Our university movement laboratory studies people who work, or relearn to work, with raised arms.
We need a wearable exoskeleton for the upper body that lifts both arms at shoulder and elbow.

1. Five suits a year, at a middle price: good standard bought parts are welcome, special tooling isn't.
2. It carries the weight of a human arm, 3 kg at the middle of each forearm, with the arm straight and level.
3. It lifts both arms from hanging to level within 2 s, and bends each elbow by at least 100 degrees. Lowering may be left to the arm's weight.
4. It fits wearers who measure 260 to 300 mm from shoulder to elbow, with upper arms 94 mm and forearms 76 mm thick. The length is set without tools.
5. The wearer can still raise an arm sideways by 50 degrees and turn it inward by 30 degrees, without the suit dragging on him.
6. The bench supplies 24 V DC, of which the suit may draw 12 W, and oil-free compressed air at 0.55 MPa. Nothing is stored on the wearer; a trailing lead or hose is acceptable.
7. It weighs no more than 12 kg, and its wearer passes an 800 mm doorway with his arms at his sides.
8. Both hands stay free while he commands it. He or a helper can stop it. After a stop or a loss of electric power the drive stays off until it is started anew; the arms may sink.
9. It measures the angle of each driven joint and the load that it takes from each part of the arm.
10. Wearing parts of the drive are changed with hand tools, without disturbing the joints' bearings.
11. It is used indoors. A small prototype machine shop will make it. It has no moulds or dies, and its deburring drum takes small pieces only.

The designer's answer:

**What the arm asks for**

1. **The shoulder sets the drive.** With the longest arm, the forearm's support sits 300 + 146 = 446 mm from the shoulder. The payload asks 3 × 9.81 × 0.446 = 13.1 Nm, and the suit's own arm adds about 3 Nm: 16 Nm, at the level position. The elbow needs only 3 × 9.81 × 0.146 = 4.3 Nm for the payload.

2. **Air lifts, electricity only steers.** Raising 3 kg by 446 mm, with the suit's arm, takes about 16 J. Two arms in 2 s need 16 W before any loss, so motors exceed the 12 W supply. Air cylinders could do it: 16 Nm at the pulley below asks about 415 N, hence a 40 mm standard bore at 0.5 MPa. Four of them would weigh far more than four braided air muscles with load cells, estimated at 0.85 kg together. I choose the muscles, and accept that they pull least when shortest.

**Muscles on the back, pulleys at the joints**

3. **The muscles stand in a back frame.** The shoulder muscle needs 430 mm of active length and can't lie along a 300 mm upper arm. Each muscle pulls a 2 mm wire through a Bowden sheath. The sheaths' friction is the price: I estimate that 70% of the pull reaches the shoulder and 62% the elbow.

4. **The pulley radius balances lever against stroke.** At 55 mm, the shoulder's 110 degrees take 106 mm of wire, 25% of the muscle. At 70 mm they would take 134 mm, or 31%. By my estimate the braid would then give about 315 N, and the stretched rubber would eat most of it. At 55 mm I estimate 480 N net at full flexion: 480 × 0.055 × 0.70 = 18.5 Nm, rated at 17.5. The elbow runs at 41 mm, with 86 mm of travel from a 400 mm muscle, and is rated at 15 Nm.

5. **Slack wire goes down into the muscle.** A wearer can raise his arm faster than the muscle shortens, which frees up to 106 mm of wire. A light spring pushes a stopper down a closed tube inside the bladder by up to 108 mm. Under load the stopper seats on a screwed lid.

6. **The frame closes the force.** Sheaths push down on the top tray and muscles pull up on the foot tray. The controller limits each muscle to 750 N, so each upright carries 1500 N, at its worst 88 mm off its axis. In a 25 × 20 × 2 mm tube that gives about 130 MPa fore and aft, without counting the 10 mm stay beside it; 6061-T6 yields near 240 MPa. The trays are 4 mm sheet with flanges on all four sides. The muscles stand 54 mm apart, because they swell to nearly 50 mm.

**A shoulder that finds the wearer's own**

7. **Four free hinges carry each arm.** One fixed upright hinge can't coincide with every wearer's shoulder, and a curved slide round it would suit only one shoulder width. An abduction hinge (0 to 65 degrees) and three upright hinges, with links of 60, 80 and 60 mm, let the yoke turn about the wearer's shoulder and float to its width. Folded behind the shoulder, they also keep the suit narrow.

8. **The hinges take the drive's moment crosswise.** The shoulder's peak of 28 Nm, with some 80 N acting 132 mm in front of the hinges, makes about 40 Nm. Fork ears 48 mm apart turn that into 830 N. On a lever of 7.9 mm it bends an 8 mm pin to about 130 MPa, which is easy for hardened steel. The bushes are PTFE-lined and need no oil near clothing.

**Driven joints that open from the rim**

9. **Flat cases belong to the upper arm.** Two 3 mm aluminium plates, 14 mm apart, hold the hubs with one 6902 bearing each. The pulley is keyed to a 15 mm shaft, which is bolted to the yoke or to the forearm link. At 28 Nm the key presses with 3.7 kN on about 17 mm² of pulley, some 220 MPa. That leaves 6061 hardly any margin, so pulleys and shafts are 7075.

10. **Cables change without opening the joint.** Each cable comes with a barrel swaged on both ends. One hooks into a pocket that is open at the pulley's rim. At each joint one acetal piece of the rim comes off, while plates and bearings stay.

11. **Arm length is set by a sprung plunger** in five holes, 10 mm apart. At the longest setting, 62 mm of the slider's tongue still lies in its channel.

**Contact, command and stopping**

12. **The cuffs curl under the limb,** so the lift bears on foam and the strap only closes the cuff. A film sensor under a floating plate reads most of the load. Peak load on a forearm cuff is 19 Nm / 0.146 m = 130 N. Printed PETG suits ten of each a year.

13. **The chin commands.** A sprung lever on the shoulder strap lifts, holds or lowers. A stop button sits beside it, and another behind the left shoulder serves a helper. Either one drops a self-holding relay that feeds all five valves; without power they vent. An overload of 840 N or an open lead of a load cell or film sensor does the same.

**Bought parts**

- Pressure regulators, dump and relief valves, load cells, Hall angle sensors and film sensors.
- Bowden cables, bearings, bushes, plungers, buckles and switches.

**How the shop makes it**

- Plates, trays and back plate: laser-cut, and bent where needed. Back plate, hip bow, uprights and stays are too large for the drum, so the mill breaks their edges.
- Hinge links, yokes, channels, sliders and pulleys: milled or turned from stock. Flat pieces turn over to serve both arms; only the slider has two hands.
- Muscle fittings: turned, with soft sleeves swaged over braid and bladder.
- Cuffs and chin box: printed. Webbing: hot-cut and sewn.

**Leads and hoses**

- The air hose and the supply lead leave through glands in the foot tray.
- Each arm's sensor loom is tied along its elbow sheath.

**Assembly and service**

1. Swage the muscles, and bolt up both frame sides with the foot tray.
2. Fit the back plate with valves and board, then the muscles, top tray, pads and harness.
3. Build each joint from its shaft outward, and hook in its cable before the outer plate goes on.
4. Join the arm halves, add the cuffs, and pin the links from the frame outward.
5. Drop each free cable end, with its stopper, spring and lid, through the top tray. Screw in the lid, then screw down the seat and take up the play.

To change a cable, flex the joint fully, remove the rim piece, the seat and the lid, unscrew the adjuster at the joint, and draw the cable out. An elbow cable is first freed from the loom's ties.

**Check against the brief**

1. Five a year without special tooling: met but for the muscles' sleeves. Swaging them from 25.7 to 24.4 mm bore takes a die, which the shop lacks; another way to close them, such as rolling on the lathe, must be settled. Price: not costed; bought parts and shop hours must be priced before release.
2. 3 kg at the top of the range, with the arm level: 17.5 Nm against 16 Nm by estimate; to be tested, since sheath friction decides it. 
3. Level: met. The frame leans 5 degrees forward as worn, so a shoulder that stopped at 90 degrees to it would leave the arm 5 degrees too low. The shoulder pulley's keyway is therefore cut 5 degrees round, and the same travel ends at 95: less the lean, that is 90 degrees from hanging. The arm still swings 20 degrees back from there. The 2 s: designed for 90 degrees per second, but the air flow through dump valve and regulators must still be worked out, then tested. Elbow: met, 120 degrees.
4. Fit: met, 260 to 300 mm by a hand knob, with cuffs shaped for 94 and 76 mm limbs.
5. Sideways: missed. The hinge allows 65 degrees, but its axis lies some 40 mm inboard of the wearer's shoulder, so at 50 degrees the cuffs creep 40 × sin 50° = 31 mm along his arm. The axis alone must move out by those 40 mm, to a place behind the upright hinges, because these clear the raised arm's case by less than 20 mm and must stay; then to be tested. Inward: 40 degrees by geometry; comfort to be tested.
6. Supply: not yet shown. The valve rail is planned at 24 V × 0.45 A = 10.8 W and the 5 V side at 0.5 W before the converter's loss: 11.3 W of the 12 W, to be measured. The regulators must give 0.5 MPa from 0.55 MPa less the drop in hose and dump valve; their data sheet has to confirm that.
7. Mass: 9 to 10.5 kg by estimate; to be weighed. Doorway: met, about 670 mm over the sheath loops.
8. Hands free: met, by the chin lever. Two stops, the relay's start test and no restart by itself: planned in the circuit, to be tested. There are no brakes, so the arms sink.
9. Angles: met, with a sensor at each driven joint. Load: the film in each cuff sees only about two thirds of it, reads no further than some 150 N on the cuff, and must be calibrated; to be tested.
10. Service: met for the cables. The muscles' rubber wears too; a worn muscle is replaced whole, in the reverse order of assembly, which leaves the joints' bearings alone.
11. Indoor use: met; the joints are open to dust.

One weak spot remains. If controller and overload relay both failed, a muscle stalled at full length would pull about 2640 N. Without the 10% taken off for friction it is 2930 N, so the rope (2900 N) may break, and the load cell (3000 N) has hardly any margin. The trays, the uprights and the shoulder pulley's keyway may yield, and the brass stopper would. That could wrench the wearer's arm, so every start takes two presses: after the first, before any muscle fills, the board proves that a feigned overload drops the relay, and only then can the second start the drive. Nobody wears a suit without this test. The stopper still needs a stronger metal, and the other parts must be worked out at the stalled pull.

The largest change is still to come, and the model below doesn't have it: the abduction hinge and the link from it to the upright hinges must be redrawn. Release waits for this and for the points left open above.

design.py (build123d, millimetres) builds the pieces and their assembly, and ends with product, the parts list, where each made piece names the folder of its shop programs. Its other words: bodies: what moves as one, the first standing still; joins: how the copies of a body hold; joints: a tree, each at 0 in the pose drawn; stops: copies that meet at the end of a range; couples: gears, screws, belts and cables; springs: their two ends; cables: drawn only; order: each copy with the way it comes from, and how far; show: about six seconds of the product at work; stands: false if it is held, hung or bolted down; mounted: what a wall, door or bench holds; slings: cloth or cord fast to two bodies; yearly: how many are made in a year; spec: the ratings, loads, sizes and flows of such a product; drives: what moves each axis; tools: tool points with their payload. Part 1 of 4:

FILE: design.py
"""Two-arm muscle suit: four air muscles in a back frame flex shoulders and elbows through Bowden wires."""
import math

from build123d import *


# ---- Back frame. Its x runs aft and its z up from the line through both shoulders.
SHOULDER_HEIGHT, LEAN = 570, 5  # above the end of the air hose
INSIDE = 126  # half the width between the side plates
SIDE_T, RAIL_T = 4, 3
FRONT_EDGE = 104  # of the mast plates and rails: 19 behind the pads' faces, and 6 with the foam half flat
UPRIGHT_X, UPRIGHT_DEEP, UPRIGHT_WIDE, UPRIGHT_WALL, UPRIGHT_Z = 174, 25, 20, 2, (-405, 20)
PLATE_FACE = INSIDE + SIDE_T
OUTSIDE = PLATE_FACE + UPRIGHT_WIDE
MAST_BOLTS, RAIL_BOLTS, FOOT_BOLT, BOW_BOLTS = (8, -26, -60), (-108, -135), -325, (-377, -393)
STAY_X, STAY_SIZE, STAY_Z, STAY_TOP, STAY_FOOT, STAY_TIE = 194, 10, (-340, 3), (-8, -60), (-255, -330), -224
RAIL_X, RAIL_HIGH, RAIL_STEM, RAIL_SPARE = (FRONT_EDGE, 302), 22, 20, (205, 250)
RAIL_Z = RAIL_BOLTS[0]
ROD_X, ROD_D, SPACER_D, WING_X, TAB_X, TAB_Z = 295, 10, 10, 112, 127, 52
STOP_BUTTON, STOP_BUTTON_D = (128, 92), 16
MAST_CORNERS = [(FRONT_EDGE, -24), (130, -24), (160, -70), (201, -70), (201, 8), (174, 40), (174, 76), (194, 105), (250, 146), (250, 169), (130, 162), (FRONT_EDGE, 82)]
MAST_HOLES = [(172, 118), (198, 130), (150, 72)]
FOOT_CORNERS = [(161, -410), (270, -410), (314, -384), (316, -348), (240, -286), (226, -284), (212, -243), (187, -243), (187, -277), (129, -277), (129, -299), (161, -320)]
FOOT_TAB = (140, -288)  # bolts the back plate just under the belt
FOOT_WINDOW, FOOT_HOLES = [(226, -292), (292, -346), (240, -350)], [(212, -385), (208, -356)]
M3_CLEAR, M4_CLEAR, M5_CLEAR, M6_CLEAR, M8_CLEAR = 3.4, 4.5, 5.5, 6.6, 8.5

# Trays: the top one seats the sheaths, the foot one anchors the muscles.
TRAY_AT, SPLAY, SPAN = (203, 164), 7, 528
TRAY_T, TRAY_R, TRAY_WIDE, TRAY_LIP, TRAY_FLANGE = 4, 5, 94, 18, 26  # for four muscles that pull 750 N at once
TRAY_BOLT_X, TRAY_BOLT_Z, CLINCH_HOLE = 27, -17, 6.4
TRAY_WINDOW, TOP_WINDOW, TRAY_BAR, TRAY_HOLE, TRAY_HOLE_GRID = (60, 39), (60, 66), 10, 18, (42, 120)
GLAND_D, GLAND_Y, SUPPLY_D, HOSE_D = 12, 56, 5, 6  # two M12 x 1.5 glands grip the supply cable and the air hose
MUSCLE_PITCH, MUSCLE_Y = 54, 96  # swollen to 49 and 47, the muscles stay 5 from each other and from the side plates
SEAT_SIZE, SEAT_LONG, SEAT_SCREW = 20, 36, 14
SEAT_HOLE, SEAT_NUT_HOLE = 15, 5.4  # a cable's lid, spring and stopper pass the top tray under each seat

# Back plate and what it carries
BACK_X, BACK_T, BACK_R, BACK_Z, BACK_HALF, BACK_FLANGE, BACK_CORNER = 110, 2, 2, (-300, 80), 116, 44, 8
BACK_TABS = ((36, 68), (BACK_Z[0], -92))
VENT_D = 26
VENTS = [(y, z) for z in (-104, -136, -168, -226, -274) for y in (-48, -16, 16, 48)] + [(y, z) for z in (-168, -226, -274) for y in (-84, 84)] + [(y, z) for z in (16, -18, -52) for y in (-96, -64, -17, 17, 64, 96)] + [(-17, 56), (17, 56)]
PAD_SIZE, PAD_T, PAD_Z = (180, 64), 25, (14, -250)
BOW_T, BOW_R, BOW_HIGH, BOW_WEB_X, BOW_WEB_HALF, BOW_KNEE, BOW_END = 3, 4, 30, 108, 92, 156, 187
BOW_Z = sum(BOW_BOLTS) / 2
BOARD_SIZE, BOARD_T, BOARD_Z, BOARD_HOLES, STANDOFF_LONG, STANDOFF_D = (90, 110), 1.6, -14, (80, 100), 8, 4.2
SOCKET_HIGH = 6
SOCKETS = {"supply": (-38, 5), "stop": (-39, 34), "dump": (39, 18), "chin": (27, 35), "loom": [(-20, 49), (20, 49)],
           "regulator": [(-27, -49), (-9, -49), (27, -49), (9, -49)], "cell": [(-39, -35), (-39, -21), (39, -35), (39, -21)]}
CLIP_AT, CLIP_SIZE, CLIP_BORE, CLIP_HIGH = (70, -140), 16, 5.4, 6
MANIFOLD, MANIFOLD_Z, MANIFOLD_SCREW, GALLERY_D, GALLERY_AT = (104, 15, 32), -196, 24, 7, 18
G18, G18_PITCH, G18_DEEP = 9.728, 0.907, 8  # G1/8 ports, ISO 228
REGULATOR, REGULATOR_Y, REGULATOR_SCREWS = (22, 58.5, 52), (-36, -12, 36, 12), (7, 28)
PORT_D, O_RING_SEAT, O_RING_DEEP = 3, 7.2, 1.2
DUMP_STEM, LOCK_NUT, SEAL_RING = (-6.5, 10), (14, 6), (15, 1.5)  # adjustable G1/8 stem, ISO 1179-3: aiming it costs one turn, 0.9 of thread, at most

# Harness
WEB_T, WEB_WIDE, BELT_WIDE = 2, 38, 50
BUCKLE_GAP, FOLD, TAIL, SHORT_TAIL = 26, 8, 90, 40
STRAP_Y, STRAP_SLOT_Z, SLOT_HIGH, SEWN_LONG, STRAP_BUCKLE_Z = 70, 62, 6, 26, -30
CHEST_X, CHEST_Z, CHEST_HALF, STRAP_TOP = -112, -100, 148, 128
CHEST_SLOT_Y, CHEST_SLOT = 99, (48, 10)
BELT_AT, BELT_TILT, BELT_LONG, BELT_HALF = (135, -243), 13, 238, 152
CROSSING, FRONT_BELT_TILT, FRONT_BELT_LONG, SEAT_TILT, SEAT_STRAP_LONG, SEAT_BUCKLE = (-78, -292), 115, 150, 60, 300, 110
WING_LINE, WING_WIDE = [(WING_X - 12, RAIL_Z + 12), (140, -200), (90, -262)], 30  # a twisted strap, cut flat

# Chin box on the right shoulder strap: the wearer's stop and command lever stand on its top, the start button on its front
CHIN_BOX, CHIN_WALL, CHIN_CORNER, CHIN_LID_T, CHIN_PAD_T = (80, 42, 27), 2, 3, 3, 5
CHIN_SWITCH, CHIN_SCREW, CHIN_BOSS, CHIN_INSERT, STRAP_GRIP = 25, 15, 8, (4, 4), 1.8
CHIN_LEAD_X, CHIN_LEAD_D, LEAD_GRIP, PANEL_NUT = 9, 4, 0.4, (19, 3)

# ---- Air muscles: a 20 x 23 rubber tube fills the braid at rest, braid angle 20 degrees. Their insides
MUSCLE_D, BRAID_ANGLE, SHOULDER_MUSCLE, ELBOW_MUSCLE = 23, 20, 430, 400
BRAID_T, BLADDER_T, SWELL_LONG = 1, 1.5, 24
SEAL_D, SEAL_LONG, GRIP_D, GRIP_LONG, FITTING_D, COLLAR_D, COLLAR_T = 20.8, 10, 23, 14, 20, 28, 2
NIPPLE_LONG = SEAL_LONG + GRIP_LONG
BARB_W, BARB_DEEP, SEAL_BARBS = 1.5, 0.4, (16, 19.5)
WAIST, WAIST_DEEP = (4, 10), 1  # sleeve and braid are swaged into it, and so lock on the fitting
FOLD_BACK = NIPPLE_LONG + 4  # each end of the braid comes back under the whole sleeve, and shows beyond it
SLEEVE_D, SLEEVE_BORE, PACKED_BRAID = 29, 25.7, 0.7
SWAGED_BORE = GRIP_D + 2 * PACKED_BRAID  # over the seal step the doubled braid leaves 1.1 for the bladder's wall of 1.45: 24% squeeze
CELL_D, CELL_HIGH, FOOT_BODY, FOOT_STUD, FOOT_BORE, FOOT_FLAT = 22, 16, 14, 11, 4, 8.5
FOOT_HOLLOW = (15, 22)
HEAD_BODY, HEAD_BORE, HEAD_THREAD = 12, 8.5, 15
LID_D, LID_HEAD, LID_LONG, LID_HOLE = 14, 4, 13, 4.7
WIRE_D, WIRE_HOLE, BARREL_D, BARREL_LONG = 2, 2.5, 4.5, 12  # 7 x 19 rope; its two swaged barrels pass the lid and every M6 hole
STOPPER_D, STOPPER_FLANGE, STOPPER_SHANK, STOPPER_CUP = 7.6, 15, 5.8, 4.6
SPRING_D, SPRING_WIRE, SPRING_COILS, SPRING_FITTED, SPRING_FREE = 7.4, 0.6, 62, 51, 193  # 9.6 N seated, 2.3 N with all the slack drawn in
TAKE_UP = 108  # the wire's whole travel is 106 at the shoulder and 86 at the elbow
TUBE_D, TUBE_BORE, TUBE_SEAT, BUNG_LONG, BUNG_HEAD, GLUE_GAP = 10, 8, 10, 6, 3, 0.1
STOPPER_Z, TUBE_TOP = -LID_LONG - SPRING_FITTED, TUBE_SEAT - HEAD_BODY - NIPPLE_LONG
TUBE_LONG = TUBE_TOP - STOPPER_Z + STOPPER_FLANGE + TAKE_UP + BUNG_LONG
SHEATH_D, ADJUSTER_OUT, ADJUSTER_HEAD, ADJUSTER_LONG, ADJUSTER_CUP = 5, 5, 10, 18, 7

# ---- Passive shoulder: an abduction hinge, then three upright hinges. They let the yoke turn about the wearer's own shoulder, and float to its width
HINGE_X, ABDUCTION_Y = FRONT_EDGE + 28, 162
LINK_LONG, SWING_LONG, FORK_LONG, YOKE_LONG, YOKE_CRANK = 24, 60, 80, 60, 24
ABDUCTION, SWING, FOLDING, ROTATION = (0, 65), (-15, 50), (0, 115), (-20, 85)  # the upright hinges count inward from straight
KNUCKLE_R, KNUCKLE_HIGH, LUG_FACE, LUG_REACH = 9, 40, 9.5, 8
FORK_R, EAR_T, YOKE_T, FORK_WINDOW = 10, 6, 8, (46, 36)
BUSH_PRESS = 0.03
BUSH_D, BUSH_LONG, BUSH_FLANGE, BUSH_FLANGE_T, PIN_D, PIN_PLAY, END_PLAY = 10, 9.5, 15, 1, 8, 0.03, 0.1
FORK_GAP = KNUCKLE_HIGH + 2 * (BUSH_FLANGE_T + END_PLAY)
CLEVIS_SCREW, CLEVIS_DOWEL, DOWEL = 10, 22, (5, 12)
DOWEL_SLIP, DOWEL_SLOT = 5.03, 6  # the ISO 2338 dowels are pressed into the clevis, and slip into a hole and a slot of the mast plate
PIN_HEAD, CLIP_GROOVE, CLIP_T, PIN_TIP = (12, 2), 6, 0.7, 3

# ---- Driven joints. In an arm's frames x runs up the limb, y forward, and w outward from the pulley's middle.
UPPER_ARM, UPPER_RANGE, SHOULDER_RANGE, ELBOW_RANGE = 280, (260, 300), (LEAN - 20, LEAN + 90), (0, 120)  # the shoulder's counts from the leaning frame, and ends level
CASE_GAP, CASE_T, EAR_HALF, ROOT_HALF, ROOT_PLAY = 14, 3, 30, 27, 0.2
CASE_IN, CASE_OUT = CASE_GAP / 2, CASE_GAP / 2 + CASE_T
LINK_W, LIMB_W = -24, -82  # the links' outer face; the middle of the wearer's limb
SHOULDER_R, SHOULDER_EARS, SHOULDER_WIRE, SHOULDER_SEAT = 72, (-88, 115), 55, (111, 20)
SHOULDER_BOLTS, CHANNEL_BOLTS = [(98, 22), (88, -22)], [(-70, 22), (-70, -22)]
ELBOW_R, ELBOW_EARS, ELBOW_WIRE, ELBOW_SEAT = 49, (-58, 82), 41, (87, -21)
ELBOW_BOLTS, SLIDER_BOLTS = [(-47, 22), (-47, -22)], [(54, 22), (73, -22)]
SEAT_DEEP, GUARD_SCREW = 22, (65, -61)
COVER_Y, TAIL_SCREW_X, TAIL_THREAD, GUARD_SEAM = -38, 64, 7, 0.2  # the rim comes off on the wire's side, so that a cable is changed with the case shut
RIM_SLOT, GUARD_SLOT, COVER_SLOT = 7, (35, 148), (-148, -72)  # they lighten the shoulder's rim
HUB_D, HUB_SPIGOT, HUB_CIRCLE, OUTER_HUB_T, INNER_HUB_T, HUB_BORE = 50, 32, 42, 10, 7, 21
BEARING = (15, 28, 7)  # 6902
LAND_D, FLANGE_D, FLANGE_T, FLANGE_CIRCLE, PILOT_D, PILOT_LONG = 17.6, 40, 6, 30, 20, 3
KEY, KEY_SLIDING, KEY_LONG, KEY_DEEP, KEY_TOP = 5, 5.06, 12, 3, 9.8  # DIN 6885 key 5 x 5, D10 in the pulley
CIRCLIP_W, CIRCLIP_GROOVE, SHAFT_END, MAGNET = CASE_IN + BEARING[2], (14.3, 1.1), 16.4, (6, 2.5)  # DIN 471
SENSOR_W, SET_SCREW_W, SENSOR_RIM = 17, 17.8, 2.5
PULLEY_T, PULLEY_RIM, PULLEY_BOSS, LAND_T, GROOVE_W, GUARD_GAP = 8, 2, 26, 0.5, 2.5, 1
HORN_R, HORN_ANGLE, HORN_CUTTER = 16, 65, 40  # the wire's way from the groove to its barrel
BARREL_POCKET, BARREL_LIP = (16, 7.5), 2.5
SHOULDER_STOP, ELBOW_STOP, STOP_D, STOP_SPIGOT, BUFFER_D, STOP_SLOT = (40, -58), (30, -90), 6, 4, 9, 10
CHANNEL_X, CHANNEL_HALF, CHANNEL_NECK, CHANNEL_NOSE, TONGUE, TONGUE_PLAY = (-167, -62), 23, -92, 7, (28, 9), 0.2
RECESS_X, RECESS_WIDE, RECESS_DEEP, SIGHT_HOLES, SIGHT_D = (-131, -93), 32, 1, (-124, -100), 6
SLIDER_ROOT, SLIDER_END, KNOB_X, GUIDE_X, KNOB = (46.5, 91), 195, -160, -112, (16, 10)
INDEX_PITCH, PLUNGER_PIN, PLUNGER_LIFT = 10, 5, 5.5
SLOT_X = (UPPER_RANGE[0] + GUIDE_X, UPPER_RANGE[1] + GUIDE_X)
CUFF_X = (KNOB_X + GUIDE_X) / 2
KEEPER, CUFF_SCREW = (62, 2 * CHANNEL_HALF, 3), (18, 18.5)
FOREARM_T, CRANK, KNEE_X, FOREARM_SCREWS, FOREARM_TIP_R = 6, 28, -92, (-176, -116), 11
FORE_CUFF_X = sum(FOREARM_SCREWS) / 2
# Cuffs: the limb's radius and its middle (forward, inward of the cuff's back), wall, length, width of the back, and how far the shell curls from the outside round the underside
UPPER_CUFF = (47, (0, -CASE_IN - KEEPER[2] - LIMB_W), 8, KEEPER[0], 50, (-30, 125))
FORE_CUFF = (38, (CRANK, LINK_W - FOREARM_T - LIMB_W), 7, 76, 2 * FOREARM_TIP_R, (0, 125))
LINER_T, JOINT_PAD = 5, (48, 6)
FILM_D, FILM_T, PUCK, LEAD_GROOVE, INSERT = 14, 1.5, (10, 1.1), (2.4, 2.8), (6, 6)
PLATE_T, PLATE_GAP, PLATE_ARC, RECESS_ARC, PLATE_SHORT = 1.5, 1, (62, 118), (60, 120), 6  # the pressure plate floats on the film's puck
LEAD_D, ELBOW_CLIP, ELBOW_CLIP_TURN = 2, (58, -2), 55
ARM_STRAP_WIDE, UPPER_STRAP_SLANT, UPPER_STRAP_X, FORE_STRAP_X = 16, 30, -137, -140
STRAP_RING, STRAP_RING_AT = (7, 16, 24), 70
JUNCTION, JUNCTION_X = (16, 8, 12), -102

# The loops over each shoulder, as points (x, y outward, z) in the frame: shoulder sheath, elbow sheath.
# Left and right they are 480 and 740 long from cup to cup, which reaches every pose with bends of 40 radius.
LOOPS = {"left": ([(162, 106, 235), (143, 134, 258), (58, 305, 265), (46, 328, 230)], [(206, 128, 271), (166, 175, 295), (85, 245, 240), (9, 311, 70)]),
         "right": ([(156, 116, 238), (113, 200, 259), (15, 289, 275), (-36, 299, 203)], [(198, 127, 249), (145, 209, 242), (73, 286, 213), (1, 324, 124)])}
LOOM_D, LOOM_BESIDE = 3.5, [(0, -3.5, 3.5), (0, 0, 5), (0, 4, 3), (0, 5, 0)]  # the sensor loom is tied along the elbow sheath
TIE_D, TIE_LOOP, TIE_OFF, TIE_TAIL = 1.4, 5.4, 2.1, 6

LEFT_POSE, RIGHT_POSE = (-6, 103, -17, 47, 86), (-10, 110, -16, 4, 37)

BASE = (Align.CENTER, Align.CENTER, Align.MIN)
TOP = (Align.CENTER, Align.CENTER, Align.MAX)
FLIP = Rot(180, 0, 0)


def polar(r, angle):
    return Vector(r, 0).rotate(Axis.Z, angle)


def ring_points(diameter, count, start=0):
    return [polar(diameter / 2, start + 360 * k / count) for k in range(count)]


def wire_heading(seat, radius):
    """The way that a wire leaves its seat to meet the pulley's far side."""
    seat = Vector(seat)
    return (-seat.normalized()).rotate(Axis.Z, math.copysign(math.degrees(math.asin(radius / seat.length)), seat.Y))


def tray_bolts(drop):
    """Where a tray's flange screws pass a side plate."""
    return [Vector(TRAY_AT) + Vector(x, TRAY_BOLT_Z - drop).rotate(Axis.Z, SPLAY) for x in (-TRAY_BOLT_X, TRAY_BOLT_X)]


SHOULDER_HEADING, ELBOW_HEADING = wire_heading(SHOULDER_SEAT, SHOULDER_WIRE), wire_heading(ELBOW_SEAT, ELBOW_WIRE)
HUB_SCREWS, FLANGE_SCREWS = ring_points(HUB_CIRCLE, 4, 45), ring_points(FLANGE_CIRCLE, 6, 30)
DOWEL_SPOTS = [(HINGE_X + way * CLEVIS_DOWEL, 0) for way in (-1, 1)]
MUSCLE_SPOTS = [(x * MUSCLE_PITCH / 2, y * MUSCLE_Y) for y in (-1, 1) for x in (-1, 1)]
SEAT_NUT_SPOTS = [(x, y + way * SEAT_SCREW) for x, y in MUSCLE_SPOTS for way in (-1, 1)]


def turned(*points):
    """Half section of a round piece, as (radius, z)."""
    with BuildSketch(Plane.XZ) as section:
        Polygon(*points, align=None)
    return section.sketch


def corners_near(sketch, *spots):
    return [min(sketch.vertices(), key=lambda v: (Vector(v) - Vector(spot)).length) for spot in spots]


def band(corners, radii, thick, wide):
    """A strip along a line of rounded corners in XY, its width along z."""
    with BuildPart() as strip:
        with BuildLine() as line:
            FilletPolyline(*corners, radius=radii)
        with BuildSketch(Plane(corners[0], x_dir=(0, 0, 1), z_dir=Vector(corners[1]) - Vector(corners[0]))):
            Rectangle(wide, thick)
        sweep(path=line.wire())
    return strip.part


def bent_section(half, drop, thick, radius):
    """A U of sheet: its web's outer face on y = 0, its legs hanging down."""
    with BuildSketch() as section:
        with Locations((0, -drop)):
            RectangleRounded(2 * half, 2 * drop, radius + thick)
            RectangleRounded(2 * (half - thick), 2 * (drop - thick), radius, mode=Mode.SUBTRACT)
            Rectangle(2 * half, drop, align=(Align.CENTER, Align.MAX), mode=Mode.SUBTRACT)
    return section.sketch


# ---- Frame
UPRIGHT_HOLES = (*MAST_BOLTS, *RAIL_BOLTS, FOOT_BOLT, *BOW_BOLTS)
CRUSH_D, CRUSH_HOLE, CRUSH_LONG = 8, 8.1, UPRIGHT_WIDE - UPRIGHT_WALL


def make_upright():
    with BuildPart() as upright:
        with BuildSketch(Plane.XY.offset(UPRIGHT_Z[0])):
            Rectangle(UPRIGHT_DEEP, UPRIGHT_WIDE)
            Rectangle(UPRIGHT_DEEP - 2 * UPRIGHT_WALL, UPRIGHT_WIDE - 2 * UPRIGHT_WALL, mode=Mode.SUBTRACT)
        extrude(amount=UPRIGHT_Z[1] - UPRIGHT_Z[0])
        with Locations(Plane.XZ.offset(UPRIGHT_WIDE / 2)), Locations(*[(0, z) for z in UPRIGHT_HOLES]):
            CounterBoreHole(M5_CLEAR / 2, CRUSH_HOLE / 2, UPRIGHT_WIDE / 2)
    return upright.part


def make_crush_sleeve():
    """Goes in through an upright's inner wall, so that a bolt can't squash the tube."""
    with BuildPart() as sleeve:
        Cylinder(CRUSH_D / 2, CRUSH_LONG, align=BASE)
        Hole(M5_CLEAR / 2)
    return sleeve.part


def make_stay():
    with BuildPart() as stay:
        with BuildSketch(Plane.XY.offset(STAY_Z[0])):
            Rectangle(STAY_SIZE, STAY_SIZE)
        extrude(amount=STAY_Z[1] - STAY_Z[0])
        with Locations(Plane.XZ), Locations(*[(0, z) for z in STAY_TOP + STAY_FOOT]):
            Hole(5 / 2)
    return stay.part


def mast_outline():
    with BuildSketch() as shape:
        Polygon(*MAST_CORNERS, align=None)
        fillet(shape.vertices(), 6)
        with Locations(*[(UPRIGHT_X, z) for z in MAST_BOLTS], *[(STAY_X, z) for z in STAY_TOP], *tray_bolts(0), (TAB_X, TAB_Z)):
            Circle(M5_CLEAR / 2, mode=Mode.SUBTRACT)
        with Locations((HINGE_X - CLEVIS_SCREW, 0), (HINGE_X + CLEVIS_SCREW, 0)):
            Circle(M6_CLEAR / 2, mode=Mode.SUBTRACT)
        with Locations(STOP_BUTTON):
            Circle(STOP_BUTTON_D / 2 + 0.1, mode=Mode.SUBTRACT)
        with Locations(*MAST_HOLES):
            Circle(5, mode=Mode.SUBTRACT)
    return shape.sketch


def dowel_slot():
    """The front dowel places the clevis. The rear one only keeps it from turning, so their distance may scatter."""
    with BuildSketch() as slot:
        with Locations(DOWEL_SPOTS[1]):
            SlotOverall(DOWEL_SLOT, DOWEL_SLIP)
    return slot.sketch


def make_mast_plate():
    with BuildPart() as plate:
        extrude(mast_outline(), amount=SIDE_T / 2, both=True)
        with Locations(DOWEL_SPOTS[0]):
            Hole(DOWEL_SLIP / 2)
        extrude(dowel_slot(), amount=SIDE_T / 2, both=True, mode=Mode.SUBTRACT)
    return plate.part


def make_foot_plate():
    with BuildPart() as plate:
        with BuildSketch() as shape:
            Polygon(*FOOT_CORNERS, align=None)
            Polygon(*FOOT_WINDOW, align=None, mode=Mode.SUBTRACT)
            fillet(shape.vertices(), 4)
            with Locations(*[(UPRIGHT_X, z) for z in (FOOT_BOLT, *BOW_BOLTS)], *[(STAY_X, z) for z in STAY_FOOT], *tray_bolts(SPAN), FOOT_TAB):
                Circle(M5_CLEAR / 2, mode=Mode.SUBTRACT)
            with Locations(*FOOT_HOLES):
                Circle(9, mode=Mode.SUBTRACT)
        extrude(amount=SIDE_T / 2, both=True)
    return plate.part


def tray_web(window):
    with BuildSketch() as web:
        Rectangle(2 * TRAY_HALVES[0], 2 * TRAY_HALVES[1])
        with GridLocations(0, window[1] + TRAY_BAR, 1, 2):
            RectangleRounded(*window, 8, mode=Mode.SUBTRACT)
    return web.sketch


def foot_web():
    with BuildSketch() as web:
        add(tray_web(TRAY_WINDOW))
        with Locations((0, -GLAND_Y), (0, GLAND_Y)):
            Circle(GLAND_D / 2 + 0.15, mode=Mode.SUBTRACT)
        with Locations(*MUSCLE_SPOTS):
            Circle(M8_CLEAR / 2, mode=Mode.SUBTRACT)
        with GridLocations(*TRAY_HOLE_GRID, 2, 2):
            Circle(TRAY_HOLE / 2, mode=Mode.SUBTRACT)
    return web.sketch


def top_web():
    with BuildSketch() as web:
        add(tray_web(TOP_WINDOW))
        with Locations(*MUSCLE_SPOTS):
            Circle(SEAT_HOLE / 2, mode=Mode.SUBTRACT)
        with Locations(*SEAT_NUT_SPOTS):
            Circle(SEAT_NUT_HOLE / 2, mode=Mode.SUBTRACT)
    return web.sketch


TRAY_HALVES = (TRAY_WIDE / 2 - TRAY_R - TRAY_T, INSIDE - TRAY_R - TRAY_T)
TRAY_RELIEF = 0.5  # the lips run on to the corners, where the web is bent hardest


def flanged(web):
    with BuildPart() as tray:
        with BuildSketch(Plane.XZ):
            add(bent_section(TRAY_WIDE / 2, TRAY_LIP, TRAY_T, TRAY_R))
            Rectangle(2 * TRAY_HALVES[0], 2 * TRAY_LIP, mode=Mode.SUBTRACT)
        extrude(amount=TRAY_HALVES[1] - TRAY_RELIEF, both=True)
        with BuildSketch(Plane.YZ):
            add(bent_section(INSIDE, TRAY_FLANGE, TRAY_T, TRAY_R))
            Rectangle(2 * TRAY_HALVES[1], 2 * TRAY_FLANGE, mode=Mode.SUBTRACT)
        extrude(amount=TRAY_HALVES[0] - TRAY_RELIEF, both=True)
        extrude(web, amount=TRAY_T, dir=(0, 0, -1))
        with Locations(Plane.XZ), Locations((-TRAY_BOLT_X, TRAY_BOLT_Z), (TRAY_BOLT_X, TRAY_BOLT_Z)):
            Hole(CLINCH_HOLE / 2)
    return tray.part


def make_tray():
    return flanged(foot_web())


def make_top_tray():
    return flanged(top_web())


def make_side_rail():
    with BuildPart() as rail:
        with BuildSketch() as shape:
            with Locations((sum(RAIL_X) / 2, RAIL_Z)):
                Rectangle(RAIL_X[1] - RAIL_X[0], RAIL_HIGH)
            with Locations((UPRIGHT_X, RAIL_Z)):
                Rectangle(RAIL_STEM, RAIL_Z - RAIL_BOLTS[1] + RAIL_STEM / 2, align=(Align.CENTER, Align.MAX))
            fillet(shape.vertices(), 3)
            with Locations(*[(x, RAIL_Z) for x in (WING_X, TAB_X, *RAIL_SPARE, ROD_X)], *[(UPRIGHT_X, z) for z in RAIL_BOLTS]):
                Circle(M5_CLEAR / 2, mode=Mode.SUBTRACT)
        extrude(amount=RAIL_T / 2, both=True)
    return rail.part


ROD_THREAD = 12


def make_rear_rod():
    with BuildPart() as rod:
        Cylinder(ROD_D / 2, 2 * OUTSIDE)
        with Locations(Pos(0, 0, OUTSIDE), FLIP * Pos(0, 0, OUTSIDE)):
            Hole(5 / 2, ROD_THREAD)
            Hole(4.2 / 2, ROD_THREAD + 3)
    return rod.part


def make_spacer():
    with BuildPart() as spacer:
        Cylinder(SPACER_D / 2, OUTSIDE - INSIDE)
        Hole(M5_CLEAR / 2)
    return spacer.part


BACK_BEND = INSIDE - BACK_R - BACK_T
STANDOFF_SPOTS = [(x * BOARD_HOLES[0] / 2, BOARD_Z + y * BOARD_HOLES[1] / 2) for x in (-1, 1) for y in (-1, 1)]
BACK_BOLTS = [(TAB_X, TAB_Z), (TAB_X, RAIL_Z), FOOT_TAB]
BELT_SLOT = (BELT_WIDE + 6, 4)
BELT_SLOT_AT = Vector(BELT_AT[1], BELT_AT[0] - BACK_X) + polar((BELT_SLOT[1] - WEB_T) / 2, 90 - BELT_TILT)


def back_web():
    with BuildSketch() as web:
        with Locations((0, sum(BACK_Z) / 2)):
            RectangleRounded(2 * BACK_HALF, BACK_Z[1] - BACK_Z[0], BACK_CORNER)
        for low, high in BACK_TABS:
            with Locations((0, (low + high) / 2)):
                Rectangle(2 * BACK_BEND, high - low)
        with Locations(*VENTS):
            Circle(VENT_D / 2, mode=Mode.SUBTRACT)
        with Locations(*STANDOFF_SPOTS):
            Circle(STANDOFF_D / 2, mode=Mode.SUBTRACT)
        with Locations((-MANIFOLD_SCREW, MANIFOLD_Z), (MANIFOLD_SCREW, MANIFOLD_Z)):
            Circle(M4_CLEAR / 2, mode=Mode.SUBTRACT)
        with Locations((-STRAP_Y, STRAP_SLOT_Z), (STRAP_Y, STRAP_SLOT_Z)):
            SlotOverall(WEB_WIDE + 7, SLOT_HIGH, mode=Mode.SUBTRACT)
        with Locations((-CHEST_SLOT_Y, CHEST_Z), (CHEST_SLOT_Y, CHEST_Z)):
            SlotOverall(*CHEST_SLOT, 90, mode=Mode.SUBTRACT)
    return web.sketch


def make_back_plate():
    """x across the back, y up, z aft from the face that looks at the wearer."""
    with BuildPart() as plate:
        for low, high in BACK_TABS:
            with BuildSketch(Plane((0, low, 0), x_dir=(1, 0, 0), z_dir=(0, 1, 0))):
                add(bent_section(INSIDE, BACK_FLANGE, BACK_T, BACK_R))
                Rectangle(2 * BACK_BEND, 2 * BACK_FLANGE, mode=Mode.SUBTRACT)
            extrude(amount=high - low)
        extrude(back_web(), amount=BACK_T)
        with BuildSketch(Plane.YZ):
            with Locations(*[(z, x - BACK_X) for x, z in BACK_BOLTS]):
                Circle(M5_CLEAR / 2)
            with Locations(BELT_SLOT_AT):
                SlotOverall(*BELT_SLOT, -BELT_TILT)
        extrude(amount=INSIDE, both=True, mode=Mode.SUBTRACT)
    return plate.part


BOW_HALF_LINE = [(BOW_END, OUTSIDE + BOW_T / 2), (BOW_KNEE, OUTSIDE + BOW_T / 2), (BOW_WEB_X + BOW_T / 2, BOW_WEB_HALF)]
BOW_LINE = [(x, -y) for x, y in BOW_HALF_LINE] + BOW_HALF_LINE[::-1]


def make_hip_bow():
    with BuildPart() as bow:
        add(band(BOW_LINE, BOW_R + BOW_T / 2, BOW_T, BOW_HIGH))
        with Locations(Plane.XZ), Locations(*[(UPRIGHT_X, z - BOW_Z) for z in BOW_BOLTS]):
            Hole(M5_CLEAR / 2)
    return bow.part


def make_pad():
    with BuildPart() as pad:
        with BuildSketch():
            RectangleRounded(*PAD_SIZE, 15)
        extrude(amount=-PAD_T)
    return pad.part


def make_sheath_seat():
    with BuildPart() as seat:
        Box(SEAT_SIZE, SEAT_LONG, SEAT_SIZE, align=BASE)
        Hole(6 / 2)
        with Locations((0, -SEAT_SCREW), (0, SEAT_SCREW)):
            Hole(M4_CLEAR / 2)
    return seat.part


MANIFOLD_THREAD = 9.5


def make_manifold():
    """x along the gallery, y up, z aft from the back plate."""
    long, high, deep = MANIFOLD
    with BuildPart() as manifold:
        Box(long, high, deep, align=BASE)
        with Locations(Plane((long / 2, 0, GALLERY_AT), z_dir=(1, 0, 0)), Plane((-long / 2, 0, GALLERY_AT), z_dir=(-1, 0, 0))):
            Hole(GALLERY_D / 2)
            Hole(G18 / 2, G18_DEEP)
            Hole(8.8 / 2, G18_DEEP + 3)
        with Locations(*[Plane((x, high / 2, GALLERY_AT), z_dir=(0, 1, 0)) for x in REGULATOR_Y]):
            CounterBoreHole(PORT_D / 2, O_RING_SEAT / 2, O_RING_DEEP, high / 2)
        with Locations(*[Plane((x, high / 2, z), z_dir=(0, 1, 0)) for x in REGULATOR_Y for z in REGULATOR_SCREWS]):
            Hole(M3_CLEAR / 2)
        with Locations(FLIP), Locations((-MANIFOLD_SCREW, 0), (MANIFOLD_SCREW, 0)):
            Hole(4 / 2, MANIFOLD_THREAD)
            Hole(3.3 / 2, MANIFOLD_THREAD + 2)
    return manifold.part


def make_control_board():
    with BuildPart() as board:
        with BuildSketch():
            RectangleRounded(*BOARD_SIZE, 3)
            with GridLocations(*BOARD_HOLES, 2, 2):
                Circle(3.2 / 2, mode=Mode.SUBTRACT)
        extrude(amount=BOARD_T)
    return board.part


# ---- Harness: each strap is a line of corners and their radii
def buckled(corners, radii, side, first=0, last=0):
    """Folds a strap's ends round the bars of their buckles, to the left (1) or the right, and back as tails of these lengths."""
    corners, fold = [Vector(corner) for corner in corners], [FOLD / 2 - 0.1] * 2
    if first:
        along = (corners[1] - corners[0]).normalized()
        turn = corners[0] + along.rotate(Axis.Z, 90 * side) * FOLD
        corners, radii = [turn + along * first, turn, *corners], fold + radii
    along = (corners[-1] - corners[-2]).normalized()
    turn = corners[-1] + along.rotate(Axis.Z, 90 * side) * FOLD
    return [*corners, turn, turn - along * last], radii + fold


STRAP_BACK, STRAP_FRONT, STRAP_OVER, HALF_GAP = BACK_X + BACK_T + WEB_T / 2, BACK_X - 2 * WEB_T, BACK_Z[1] + 3, BUCKLE_GAP / 2
SEWN_Z = STRAP_OVER - WEB_T - 0.1  # a shoulder strap's end is looped through the back plate and stitched to the strap's underside
SHOULDER_STRAP = buckled([(STRAP_FRONT - SEWN_LONG, SEWN_Z), (STRAP_FRONT, SEWN_Z), (STRAP_FRONT, STRAP_SLOT_Z), (STRAP_BACK, STRAP_SLOT_Z), (STRAP_BACK, STRAP_OVER), (72, STRAP_OVER), (22, STRAP_TOP),
                          (-68, STRAP_TOP), (CHEST_X, 30), (CHEST_X, STRAP_BUCKLE_Z + HALF_GAP)], [3, 3, 3, 3, 20, 80, 80, 90], -1, last=SHORT_TAIL)
COLLARBONE = 7  # the straight of the shoulder strap that carries the chin box
SHOULDER_TAB = buckled([(CHEST_X, CHEST_Z - WEB_WIDE / 2), (CHEST_X, STRAP_BUCKLE_Z - HALF_GAP)], [], 1, last=TAIL)
CHEST_FRONT = CHEST_X + WEB_T
CHEST_LINE = [(CHEST_FRONT, HALF_GAP), (CHEST_FRONT, CHEST_HALF), (70, CHEST_HALF), (STRAP_BACK, CHEST_SLOT_Y - 2)]
CHEST_STRAP = buckled(CHEST_LINE + [(x, -y) for x, y in CHEST_LINE[::-1]], [70, 70, 8, 8, 70, 70], 1, TAIL, TAIL)
WAIST_BELT = ([(-BELT_LONG, -BELT_HALF), (0, -BELT_HALF), (0, BELT_HALF), (-BELT_LONG, BELT_HALF)], [16, 16])
FRONT_HALF, SEAT_HALF = BELT_HALF + WEB_T, BELT_HALF + 2 * WEB_T
FRONT_BELT = buckled([(-24, -FRONT_HALF), (FRONT_BELT_LONG, -FRONT_HALF), (FRONT_BELT_LONG, -HALF_GAP)], [115], -1, last=TAIL)
SEAT_TAB = buckled([(-34, -SEAT_HALF), (SEAT_BUCKLE - HALF_GAP, -SEAT_HALF)], [], -1, last=SHORT_TAIL)
SEAT_STRAP = buckled([(SEAT_BUCKLE + HALF_GAP, -SEAT_HALF), (SEAT_STRAP_LONG, -SEAT_HALF), (SEAT_STRAP_LONG, SEAT_HALF), (SEAT_BUCKLE + HALF_GAP, SEAT_HALF)], [80, 80], -1, TAIL, TAIL)


def on_straight(corners, radii, k):
    """The middle of a strap's k-th straight: y back along it, z out of its right-hand face."""
    legs = [b - a for a, b in zip(corners, corners[1:])]
    first, last = (radii[n] * math.tan(math.radians(legs[n].get_angle(legs[n + 1])) / 2) for n in (k - 1, k))
    along = legs[k].normalized()
    return Plane(corners[k] + along * (legs[k].length + first - last) / 2, x_dir=(0, 0, 1), z_dir=along.rotate(Axis.Z, -90)).location


CHIN_SEAT, CHIN_SCREWS = on_straight(*SHOULDER_STRAP, COLLARBONE), [(0, -CHIN_SCREW), (0, CHIN_SCREW)]
CHIN_AXIS = CHIN_BOX[2] - CHIN_WALL - PANEL_NUT[0] / 2 - 0.3  # the front wall keeps the two upper nuts from turning
STOP_SPOT, LEVER_SPOT = (Pos(way * CHIN_SWITCH, CHIN_BOX[1] / 2, CHIN_AXIS) * Rot(-90, 0, 0) for way in (-1, 1))


def make_shoulder_strap():
    """Both straps are pierced for the chin box's screws."""
    with BuildPart() as strap:
        add(band(*SHOULDER_STRAP, WEB_T, WEB_WIDE))
        with Locations(CHIN_SEAT), Locations(*CHIN_SCREWS):
            Cylinder(M3_CLEAR / 2, 2 * WEB_T, mode=Mode.SUBTRACT)
    return strap.part


def make_chin_box():
    """x inward across the strap, y up along it, z out from the open back."""
    wide, high, deep = CHIN_BOX
    with BuildPart() as box:
        with BuildSketch():
            RectangleRounded(wide, high, CHIN_CORNER)
        extrude(amount=deep)
        chamfer(box.edges().group_by(Axis.Z)[-1], 1)
        with BuildSketch():
            RectangleRounded(wide - 2 * CHIN_WALL, high - 2 * CHIN_WALL, CHIN_CORNER - CHIN_WALL)
            with Locations(*CHIN_SCREWS):
                Rectangle(CHIN_BOSS, CHIN_BOSS, mode=Mode.SUBTRACT)
        extrude(amount=deep - CHIN_WALL, mode=Mode.SUBTRACT)
        with BuildSketch(Plane(STOP_SPOT), Plane(LEVER_SPOT)):
            RegularPolygon(STOP_BUTTON_D / 2 + 0.15, 8, major_radius=False, rotation=22.5)  # eight-sided, to print without support
        extrude(amount=-CHIN_WALL, mode=Mode.SUBTRACT)
        Hole(STOP_BUTTON_D / 2 + 0.15)
        Box(WEB_WIDE + 1, high, STRAP_GRIP, align=BASE, mode=Mode.SUBTRACT)
        with Locations((CHIN_LEAD_X, high / 2)):
            Box(CHIN_LEAD_D, 2 * CHIN_WALL, STRAP_GRIP + CHIN_LEAD_D - LEAD_GRIP, align=BASE, mode=Mode.SUBTRACT)  # pinches the lead on to the strap
        with Locations(Pos(0, 0, STRAP_GRIP) * FLIP), Locations(*CHIN_SCREWS):
            Hole(CHIN_INSERT[0] / 2, CHIN_INSERT[1] + 2)
    return box.part


def chin_back(thick, hole):
    with BuildPart() as back:
        with BuildSketch():
            RectangleRounded(*CHIN_BOX[:2], CHIN_CORNER)
            with Locations(*CHIN_SCREWS):
                Circle(hole / 2, mode=Mode.SUBTRACT)
        extrude(amount=thick)
    return back.part


def make_chin_lid():
    return chin_back(CHIN_LID_T, M3_CLEAR)


def make_chin_pad():
    return chin_back(CHIN_PAD_T, 6.5)


def make_shoulder_tab():
    return band(*SHOULDER_TAB, WEB_T, WEB_WIDE)


def make_waist_belt():
    return band(*WAIST_BELT, WEB_T, BELT_WIDE)


def make_front_belt():
    return band(*FRONT_BELT, WEB_T, WEB_WIDE)


def make_seat_strap():
    return band(*SEAT_STRAP, WEB_T, WEB_WIDE)


def make_seat_tab():
    return band(*SEAT_TAB, WEB_T, WEB_WIDE)


def make_chest_strap():
    return band(*CHEST_STRAP, WEB_T, WEB_WIDE)


def make_belt_wing():
    with BuildPart() as wing:
        with BuildSketch():
            with BuildLine():
                FilletPolyline(*WING_LINE, radius=60)
            trace(line_width=WING_WIDE)
            with Locations((WING_X, RAIL_Z)):
                Circle(M5_CLEAR / 2, mode=Mode.SUBTRACT)
        extrude(amount=WEB_T / 2, both=True)
    return wing.part


# ---- Muscles
def waist(r):
    """As (radius, distance from a fitting's shoulder)."""
    return [(r, WAIST[0]), (r - WAIST_DEEP, WAIST[0] + WAIST_DEEP), (r - WAIST_DEEP, WAIST[1] - WAIST_DEEP), (r, WAIST[1])]


NIPPLE_LEAD = 0.5


def nipple(z, way):
    """The collar that the sleeve stops on, and the two steps of a fitting, which grip the braid and seal the bladder, from its shoulder at z."""
    grip, seal = GRIP_D / 2, SEAL_D / 2
    grooves = [corner for at in SEAL_BARBS for corner in ((seal, at), (seal - BARB_DEEP, at), (seal - BARB_DEEP, at + BARB_W), (seal, at + BARB_W))]
    collar = [(FITTING_D / 2, -COLLAR_T), (COLLAR_D / 2, -COLLAR_T), (COLLAR_D / 2, 0)]
    steps = [*collar, (grip, 0), *waist(grip), (grip, GRIP_LONG), (seal, GRIP_LONG), *grooves, (seal, NIPPLE_LONG - NIPPLE_LEAD), (seal - NIPPLE_LEAD, NIPPLE_LONG)]
    return [(r, z + way * along) for r, along in steps]


def stud(d, long, root):
    """A thread with its lead-in and relief, hanging from z = 0."""
    return [(d / 2 - 1, -long), (d / 2, 1 - long), (d / 2, -2), (root / 2, -2), (root / 2, 0)]


FOOT_ROOT, FOOT_FLOOR, LID_ROOT, PORT_THREAD = 6.2, 4, 7.8, 5


def make_muscle_foot():
    top = FOOT_BODY + NIPPLE_LONG
    with BuildPart() as foot:
        revolve(turned((0, -FOOT_STUD), *stud(8, FOOT_STUD, FOOT_ROOT), (FITTING_D / 2, 0), *nipple(FOOT_BODY, 1), (0, top)), Axis.Z)
        with Locations((0, 0, top)):
            CounterBoreHole(FOOT_BORE / 2, FOOT_HOLLOW[0] / 2, FOOT_HOLLOW[1], top - FOOT_FLOOR)
        with Locations(*[Plane((way * FOOT_FLAT, 0, FOOT_BODY / 2 - COLLAR_T), x_dir=(0, 0, 1), z_dir=(way, 0, 0)) for way in (-1, 1)]):
            Box(FOOT_BODY, FITTING_D, 3, align=BASE, mode=Mode.SUBTRACT)  # spanner flats
        with Locations(Plane((FOOT_FLAT, 0, FOOT_BODY / 2), z_dir=(1, 0, 0))):
            Hole(5 / 2, PORT_THREAD)  # M5 air port
            Hole(4.2 / 2, FOOT_FLAT)
    return foot.part


def make_muscle_head():
    """z = 0 is its top. The take-up tube is bonded into its nipple and reaches down inside the bladder."""
    seat = (TUBE_D + GLUE_GAP) / 2
    with BuildPart() as head:
        revolve(turned((seat, TUBE_TOP), (HEAD_BORE / 2, TUBE_TOP), (HEAD_BORE / 2, -HEAD_THREAD), (5, -HEAD_THREAD), (5, 0), (FITTING_D / 2 - 1, 0), (FITTING_D / 2, -1),
                       *nipple(-HEAD_BODY, -1), (seat, TUBE_TOP - TUBE_SEAT)), Axis.Z)
    return head.part


def make_take_up_tube():
    return tube(TUBE_D, TUBE_BORE, TUBE_LONG)


def make_tube_bung():
    with BuildPart() as bung:
        r, spigot = TUBE_D / 2, (TUBE_BORE - GLUE_GAP) / 2
        revolve(turned((0, -BUNG_HEAD), (r - 1, -BUNG_HEAD), (r, 1 - BUNG_HEAD), (r, 0), (spigot, 0), (spigot, BUNG_LONG - 0.5), (spigot - 0.5, BUNG_LONG), (0, BUNG_LONG)), Axis.Z)
    return bung.part


def make_head_lid():
    with BuildPart() as lid:
        revolve(turned((LID_HOLE / 2, -LID_LONG), *stud(10, LID_LONG, LID_ROOT), (LID_D / 2, 0), (LID_D / 2, LID_HEAD), (LID_HOLE / 2, LID_HEAD)), Axis.Z)
    return lid.part


def make_swage_sleeve():
    """As swaged; z = 0 lies on the fitting's shoulder."""
    inside = [(SWAGED_BORE / 2, 0), *waist(SWAGED_BORE / 2), (SWAGED_BORE / 2, NIPPLE_LONG)]
    outside = [(math.sqrt(r**2 + (SLEEVE_D**2 - SLEEVE_BORE**2) / 4), z) for r, z in inside]
    with BuildPart() as sleeve:
        revolve(turned(*outside, *inside[::-1]), Axis.Z)
    return sleeve.part


def make_wire_stopper():
    """The wire is laid in through the slot, and its barrel drawn up into the cup."""
    with BuildPart() as stopper:
        Cylinder(STOPPER_D / 2, STOPPER_FLANGE, align=TOP)
        Cylinder(STOPPER_SHANK / 2, SPRING_FITTED, align=BASE)
        with Locations(Pos(0, 0, -STOPPER_FLANGE) * FLIP):
            Hole(STOPPER_CUP / 2, BARREL_LONG)
        with Locations((-WIRE_HOLE / 2, 0, -STOPPER_FLANGE)):
            Box(STOPPER_D, WIRE_HOLE, STOPPER_FLANGE + SPRING_FITTED, align=(Align.MIN, Align.CENTER, Align.MIN), mode=Mode.SUBTRACT)
    return stopper.part


def make_take_up_spring():
    return tube(SPRING_D, SPRING_D - 2 * SPRING_WIRE, SPRING_FITTED)


def swollen(muscle, inset, wall, start):
    """One layer of a muscle under pressure, lying inset under the braid's outside, from start above the foot's shoulder. Its wall keeps its thickness as it swells"""
    end, neck, belly, top = 2 * NIPPLE_LONG + muscle.active, GRIP_D / 2 + BRAID_T - inset, muscle.diameter / 2 - inset, NIPPLE_LONG + muscle.active
    with BuildPart() as layer:
        with BuildSketch(Plane.XZ):
            with BuildLine():
                for less in (0, wall):
                    for z, way, tip in ((NIPPLE_LONG, 1, start), (top, -1, end - start)):
                        gripped = [(r, tip + way * along) for r, along in waist(neck - less) if not start]
                        Polyline((neck - less, tip), *gripped, (neck - less, z))
                        Bezier((neck - less, z), (neck - less, z + way * SWELL_LONG / 4), (belly - less, z + way * SWELL_LONG / 3), (belly - less, z + way * SWELL_LONG))
                    Line((belly - less, NIPPLE_LONG + SWELL_LONG), (belly - less, top - SWELL_LONG))
                for tip in (start, end - start):
                    Line((neck, tip), (neck - wall, tip))
            make_face()
        revolve(axis=Axis.Z)
    return layer.part


def make_braid(muscle):
    """Each end is folded back under the whole of its sleeve; the two layers are drawn as one"""
    return swollen(muscle, 0, BRAID_T, 0)


def make_bladder(muscle):
    return swollen(muscle, BRAID_T, BLADDER_T, GRIP_LONG)


# ---- Passive hinges. A knuckle's two lugs meet the floor of its fork at the ends of the range.
def lug(facing, way):
    return polar(LUG_FACE, facing) + polar(LUG_REACH, facing + 90 * way)


def root_lugs(limits):
    """The inner and the outer lug of a link that bends toward -y in the fork behind it."""
    return lug(limits[1] - 180, 1), lug(limits[0] - 180, -1)


def knuckle(*lugs, radius=KNUCKLE_R):
    with BuildSketch() as shape:
        Circle(radius)
        for tip in lugs:
            angle, spread = math.degrees(math.atan2(tip.Y, tip.X)), math.degrees(math.acos(radius / tip.length))
            Polygon((0, 0), polar(radius, angle - spread), tip, polar(radius, angle + spread), align=None)
    return shape.sketch


CLEVIS_FOOT, CLEVIS_THREAD, DOWEL_DEEP = ABDUCTION_Y - PLATE_FACE, 14, DOWEL[1] - SIDE_T
FORK_HALF, RELIEF_R = FORK_GAP / 2 + EAR_T, 3.5


def clevis_outline():
    with BuildSketch() as shape:
        Rectangle(CLEVIS_FOOT, 2 * FORK_R, align=(Align.MAX, Align.CENTER))
        Circle(FORK_R)
    return shape.sketch


def make_clevis():
    with BuildPart() as clevis:
        extrude(clevis_outline(), amount=FORK_HALF, both=True)
        with Locations((-LUG_FACE, 0)):
            Box(4 * FORK_R, 2 * FORK_R, FORK_GAP, align=(Align.MIN, Align.CENTER, Align.CENTER), mode=Mode.SUBTRACT)
        Hole(PIN_D / 2)
        with Locations(*[Plane((-CLEVIS_FOOT, 0, z), z_dir=(-1, 0, 0)) for z in (-CLEVIS_SCREW, CLEVIS_SCREW)]):
            Hole(6 / 2, CLEVIS_THREAD)
            Hole(5 / 2, CLEVIS_THREAD + 2.5)
        with Locations(*[Plane((-CLEVIS_FOOT, 0, z), z_dir=(-1, 0, 0)) for z in (-CLEVIS_DOWEL, CLEVIS_DOWEL)]):
            Hole(DOWEL[0] / 2, DOWEL_DEEP + 1)
    return clevis.part

LINK_FLOOR, LINK_TIP, LINK_BACK = LINK_LONG - LUG_FACE, LINK_LONG + FORK_R, 9


def link_outline():
    low, high = lug(180 - ABDUCTION[0], 1), lug(180 - ABDUCTION[1], -1)
    neck = high + polar(5, 90 - ABDUCTION[1])
    necks = [(neck.X, -neck.Y), (neck.X, neck.Y)]
    with BuildSketch() as shape:
        Polygon(low, necks[0], (LINK_BACK, -FORK_HALF), (LINK_TIP, -FORK_HALF), (LINK_TIP, FORK_HALF), (LINK_BACK, FORK_HALF), necks[1], high, align=None)
        fillet(corners_near(shape, *necks), 6.5)
        add(knuckle(low, high))
    return shape.sketch


def link_ear():
    """The shoulder link seen along its fork's pin."""
    with BuildSketch() as shape:
        add(knuckle(*[Vector(-LUG_FACE, way * KNUCKLE_HIGH / 2) for way in (1, -1)], radius=FORK_R))
        with Locations((-LUG_FACE, 0)):
            Rectangle(LINK_LONG + 2, KNUCKLE_HIGH, align=(Align.MAX, Align.CENTER))
        Polygon((-LUG_FACE, -KNUCKLE_HIGH / 2), (0, 0), (-LUG_FACE, KNUCKLE_HIGH / 2), align=None)
    return Plane.XZ * Pos(LINK_LONG, 0) * shape.sketch


def make_shoulder_link():
    """x outward, y up, z along the abduction pin."""
    with BuildPart() as link:
        extrude(link_outline(), amount=KNUCKLE_HIGH / 2, both=True)
        extrude(link_ear(), amount=FORK_HALF, both=True, mode=Mode.INTERSECT)
        with Locations((LINK_FLOOR, 0)):
            Box(4 * FORK_R, FORK_GAP, KNUCKLE_HIGH, align=(Align.MIN, Align.CENTER, Align.CENTER), mode=Mode.SUBTRACT)
        Hole(BUSH_D / 2)
        with Locations(Plane.XZ), Locations((LINK_LONG, 0)):
            Hole(PIN_D / 2)
    return link.part


def swing_outline():
    (inner, outer), far, web = root_lugs(SWING), Vector(SWING_LONG, 0), KNUCKLE_R - YOKE_T
    far_inner, far_outer = lug(-FOLDING[1], -1), lug(-FOLDING[0], 1)
    necks = [(KNUCKLE_R + YOKE_T, web), far + far_inner + polar((web - far_inner.Y) / math.sin(math.radians(FOLDING[1] - 90)), 270 - FOLDING[1])]
    with BuildSketch() as shape:
        Polygon((0, 0), inner, *necks, far + far_inner, far, (SWING_LONG, KNUCKLE_R), outer, align=None)
        fillet(corners_near(shape, *necks), 12)
        add(knuckle(inner, outer))
        with Locations(far):
            add(knuckle(far_inner, far_outer))
    return shape.sketch


def make_swing_link():
    """x along the link, y away from the wearer, z along its pins."""
    with BuildPart() as link:
        extrude(swing_outline(), amount=KNUCKLE_HIGH / 2, both=True)
        with Locations((0, 0), (SWING_LONG, 0)):
            Hole(BUSH_D / 2)
    return link.part


def fork_outline():
    with BuildSketch() as shape:
        Rectangle(FORK_LONG + 2 * FORK_R, 2 * FORK_HALF)
        with GridLocations(FORK_LONG - 2 * LUG_FACE + 4 * FORK_R, 0, 2, 1):
            Rectangle(4 * FORK_R, FORK_GAP, mode=Mode.SUBTRACT)
        with GridLocations(FORK_LONG - 2 * LUG_FACE, FORK_GAP - 2 * RELIEF_R, 2, 2):
            Circle(RELIEF_R, mode=Mode.SUBTRACT)  # room for the cutter in the forks' corners
    return shape.sketch


def fork_window():
    with BuildSketch() as window:
        RectangleRounded(*FORK_WINDOW, 8)
    return window.sketch


def fork_ear():
    with BuildSketch(Plane.XZ) as shape:
        SlotCenterToCenter(FORK_LONG, 2 * FORK_R)
    return shape.sketch


def make_fork_link():
    """x along the link from its middle, y along its pins."""
    with BuildPart() as link:
        extrude(fork_ear(), amount=FORK_HALF, both=True)
        extrude(fork_outline(), amount=FORK_R + 1, both=True, mode=Mode.INTERSECT)
        extrude(fork_window(), amount=FORK_R, both=True, mode=Mode.SUBTRACT)
        with Locations(Plane.XZ), GridLocations(FORK_LONG, 0, 2, 1):
            Hole(PIN_D / 2)
    return link.part


YOKE_END, YOKE_KNEE = YOKE_LONG + KNUCKLE_HIGH / 2, (19, 25)


def yoke_outline():
    inner, outer = root_lugs(ROTATION)
    knees = [(YOKE_KNEE[1], YOKE_CRANK - YOKE_T), (YOKE_KNEE[0], YOKE_CRANK)]
    with BuildSketch() as shape:
        Polygon((0, 0), inner, knees[0], (YOKE_END, YOKE_CRANK - YOKE_T), (YOKE_END, YOKE_CRANK), knees[1], outer, align=None)
        fillet(corners_near(shape, *knees), 12)
        add(knuckle(inner, outer))
    return shape.sketch


def make_yoke():
    """x forward from the hinge, y outward, z along the hinge pin."""
    with BuildPart() as yoke:
        extrude(yoke_outline(), amount=KNUCKLE_HIGH / 2, both=True)
        Hole(BUSH_D / 2)
        with BuildSketch(Plane.XZ):
            with Locations((YOKE_LONG, 0)):
                Rectangle(KNUCKLE_HIGH, KNUCKLE_HIGH, align=(Align.MIN, Align.CENTER))
                Circle(KNUCKLE_HIGH / 2, mode=Mode.SUBTRACT)
                Circle(PILOT_D / 2)
                with PolarLocations(FLANGE_CIRCLE / 2, len(FLANGE_SCREWS)):
                    Circle(M4_CLEAR / 2)
        extrude(amount=KNUCKLE_HIGH, both=True, mode=Mode.SUBTRACT)
    return yoke.part


PIN_GRIP = 2 * FORK_HALF + END_PLAY


def make_hinge_pin():
    r, groove, tip = (PIN_D - PIN_PLAY) / 2, -PIN_GRIP, -PIN_GRIP - PIN_TIP
    with BuildPart() as pin:
        revolve(turned((0, tip), (r - 0.6, tip), (r, tip + 0.6), (r, groove - CLIP_T - 0.05), (CLIP_GROOVE / 2, groove - CLIP_T - 0.05), (CLIP_GROOVE / 2, groove), (r, groove), (r, 0),
                       (PIN_HEAD[0] / 2, 0), (PIN_HEAD[0] / 2, PIN_HEAD[1]), (0, PIN_HEAD[1])), Axis.Z)
    return pin.part


def make_joint_pad():
    """Keeps a link and its six screw heads off the wearer's shoulder or elbow."""
    with BuildPart() as pad:
        Cylinder(JOINT_PAD[0] / 2, JOINT_PAD[1], align=BASE)
        with Locations(*FLANGE_SCREWS):
            Hole(8 / 2)
    return pad.part


# ---- Driven joints
def facet(seat, heading):
    """What is cut from a corner so that an adjuster's nut sits square to its wire."""
    with BuildSketch() as cut:
        with Locations(Location(seat, math.degrees(math.atan2(heading.Y, heading.X)))):
            Rectangle(12, 26, align=(Align.MAX, Align.CENTER))
    return cut.sketch
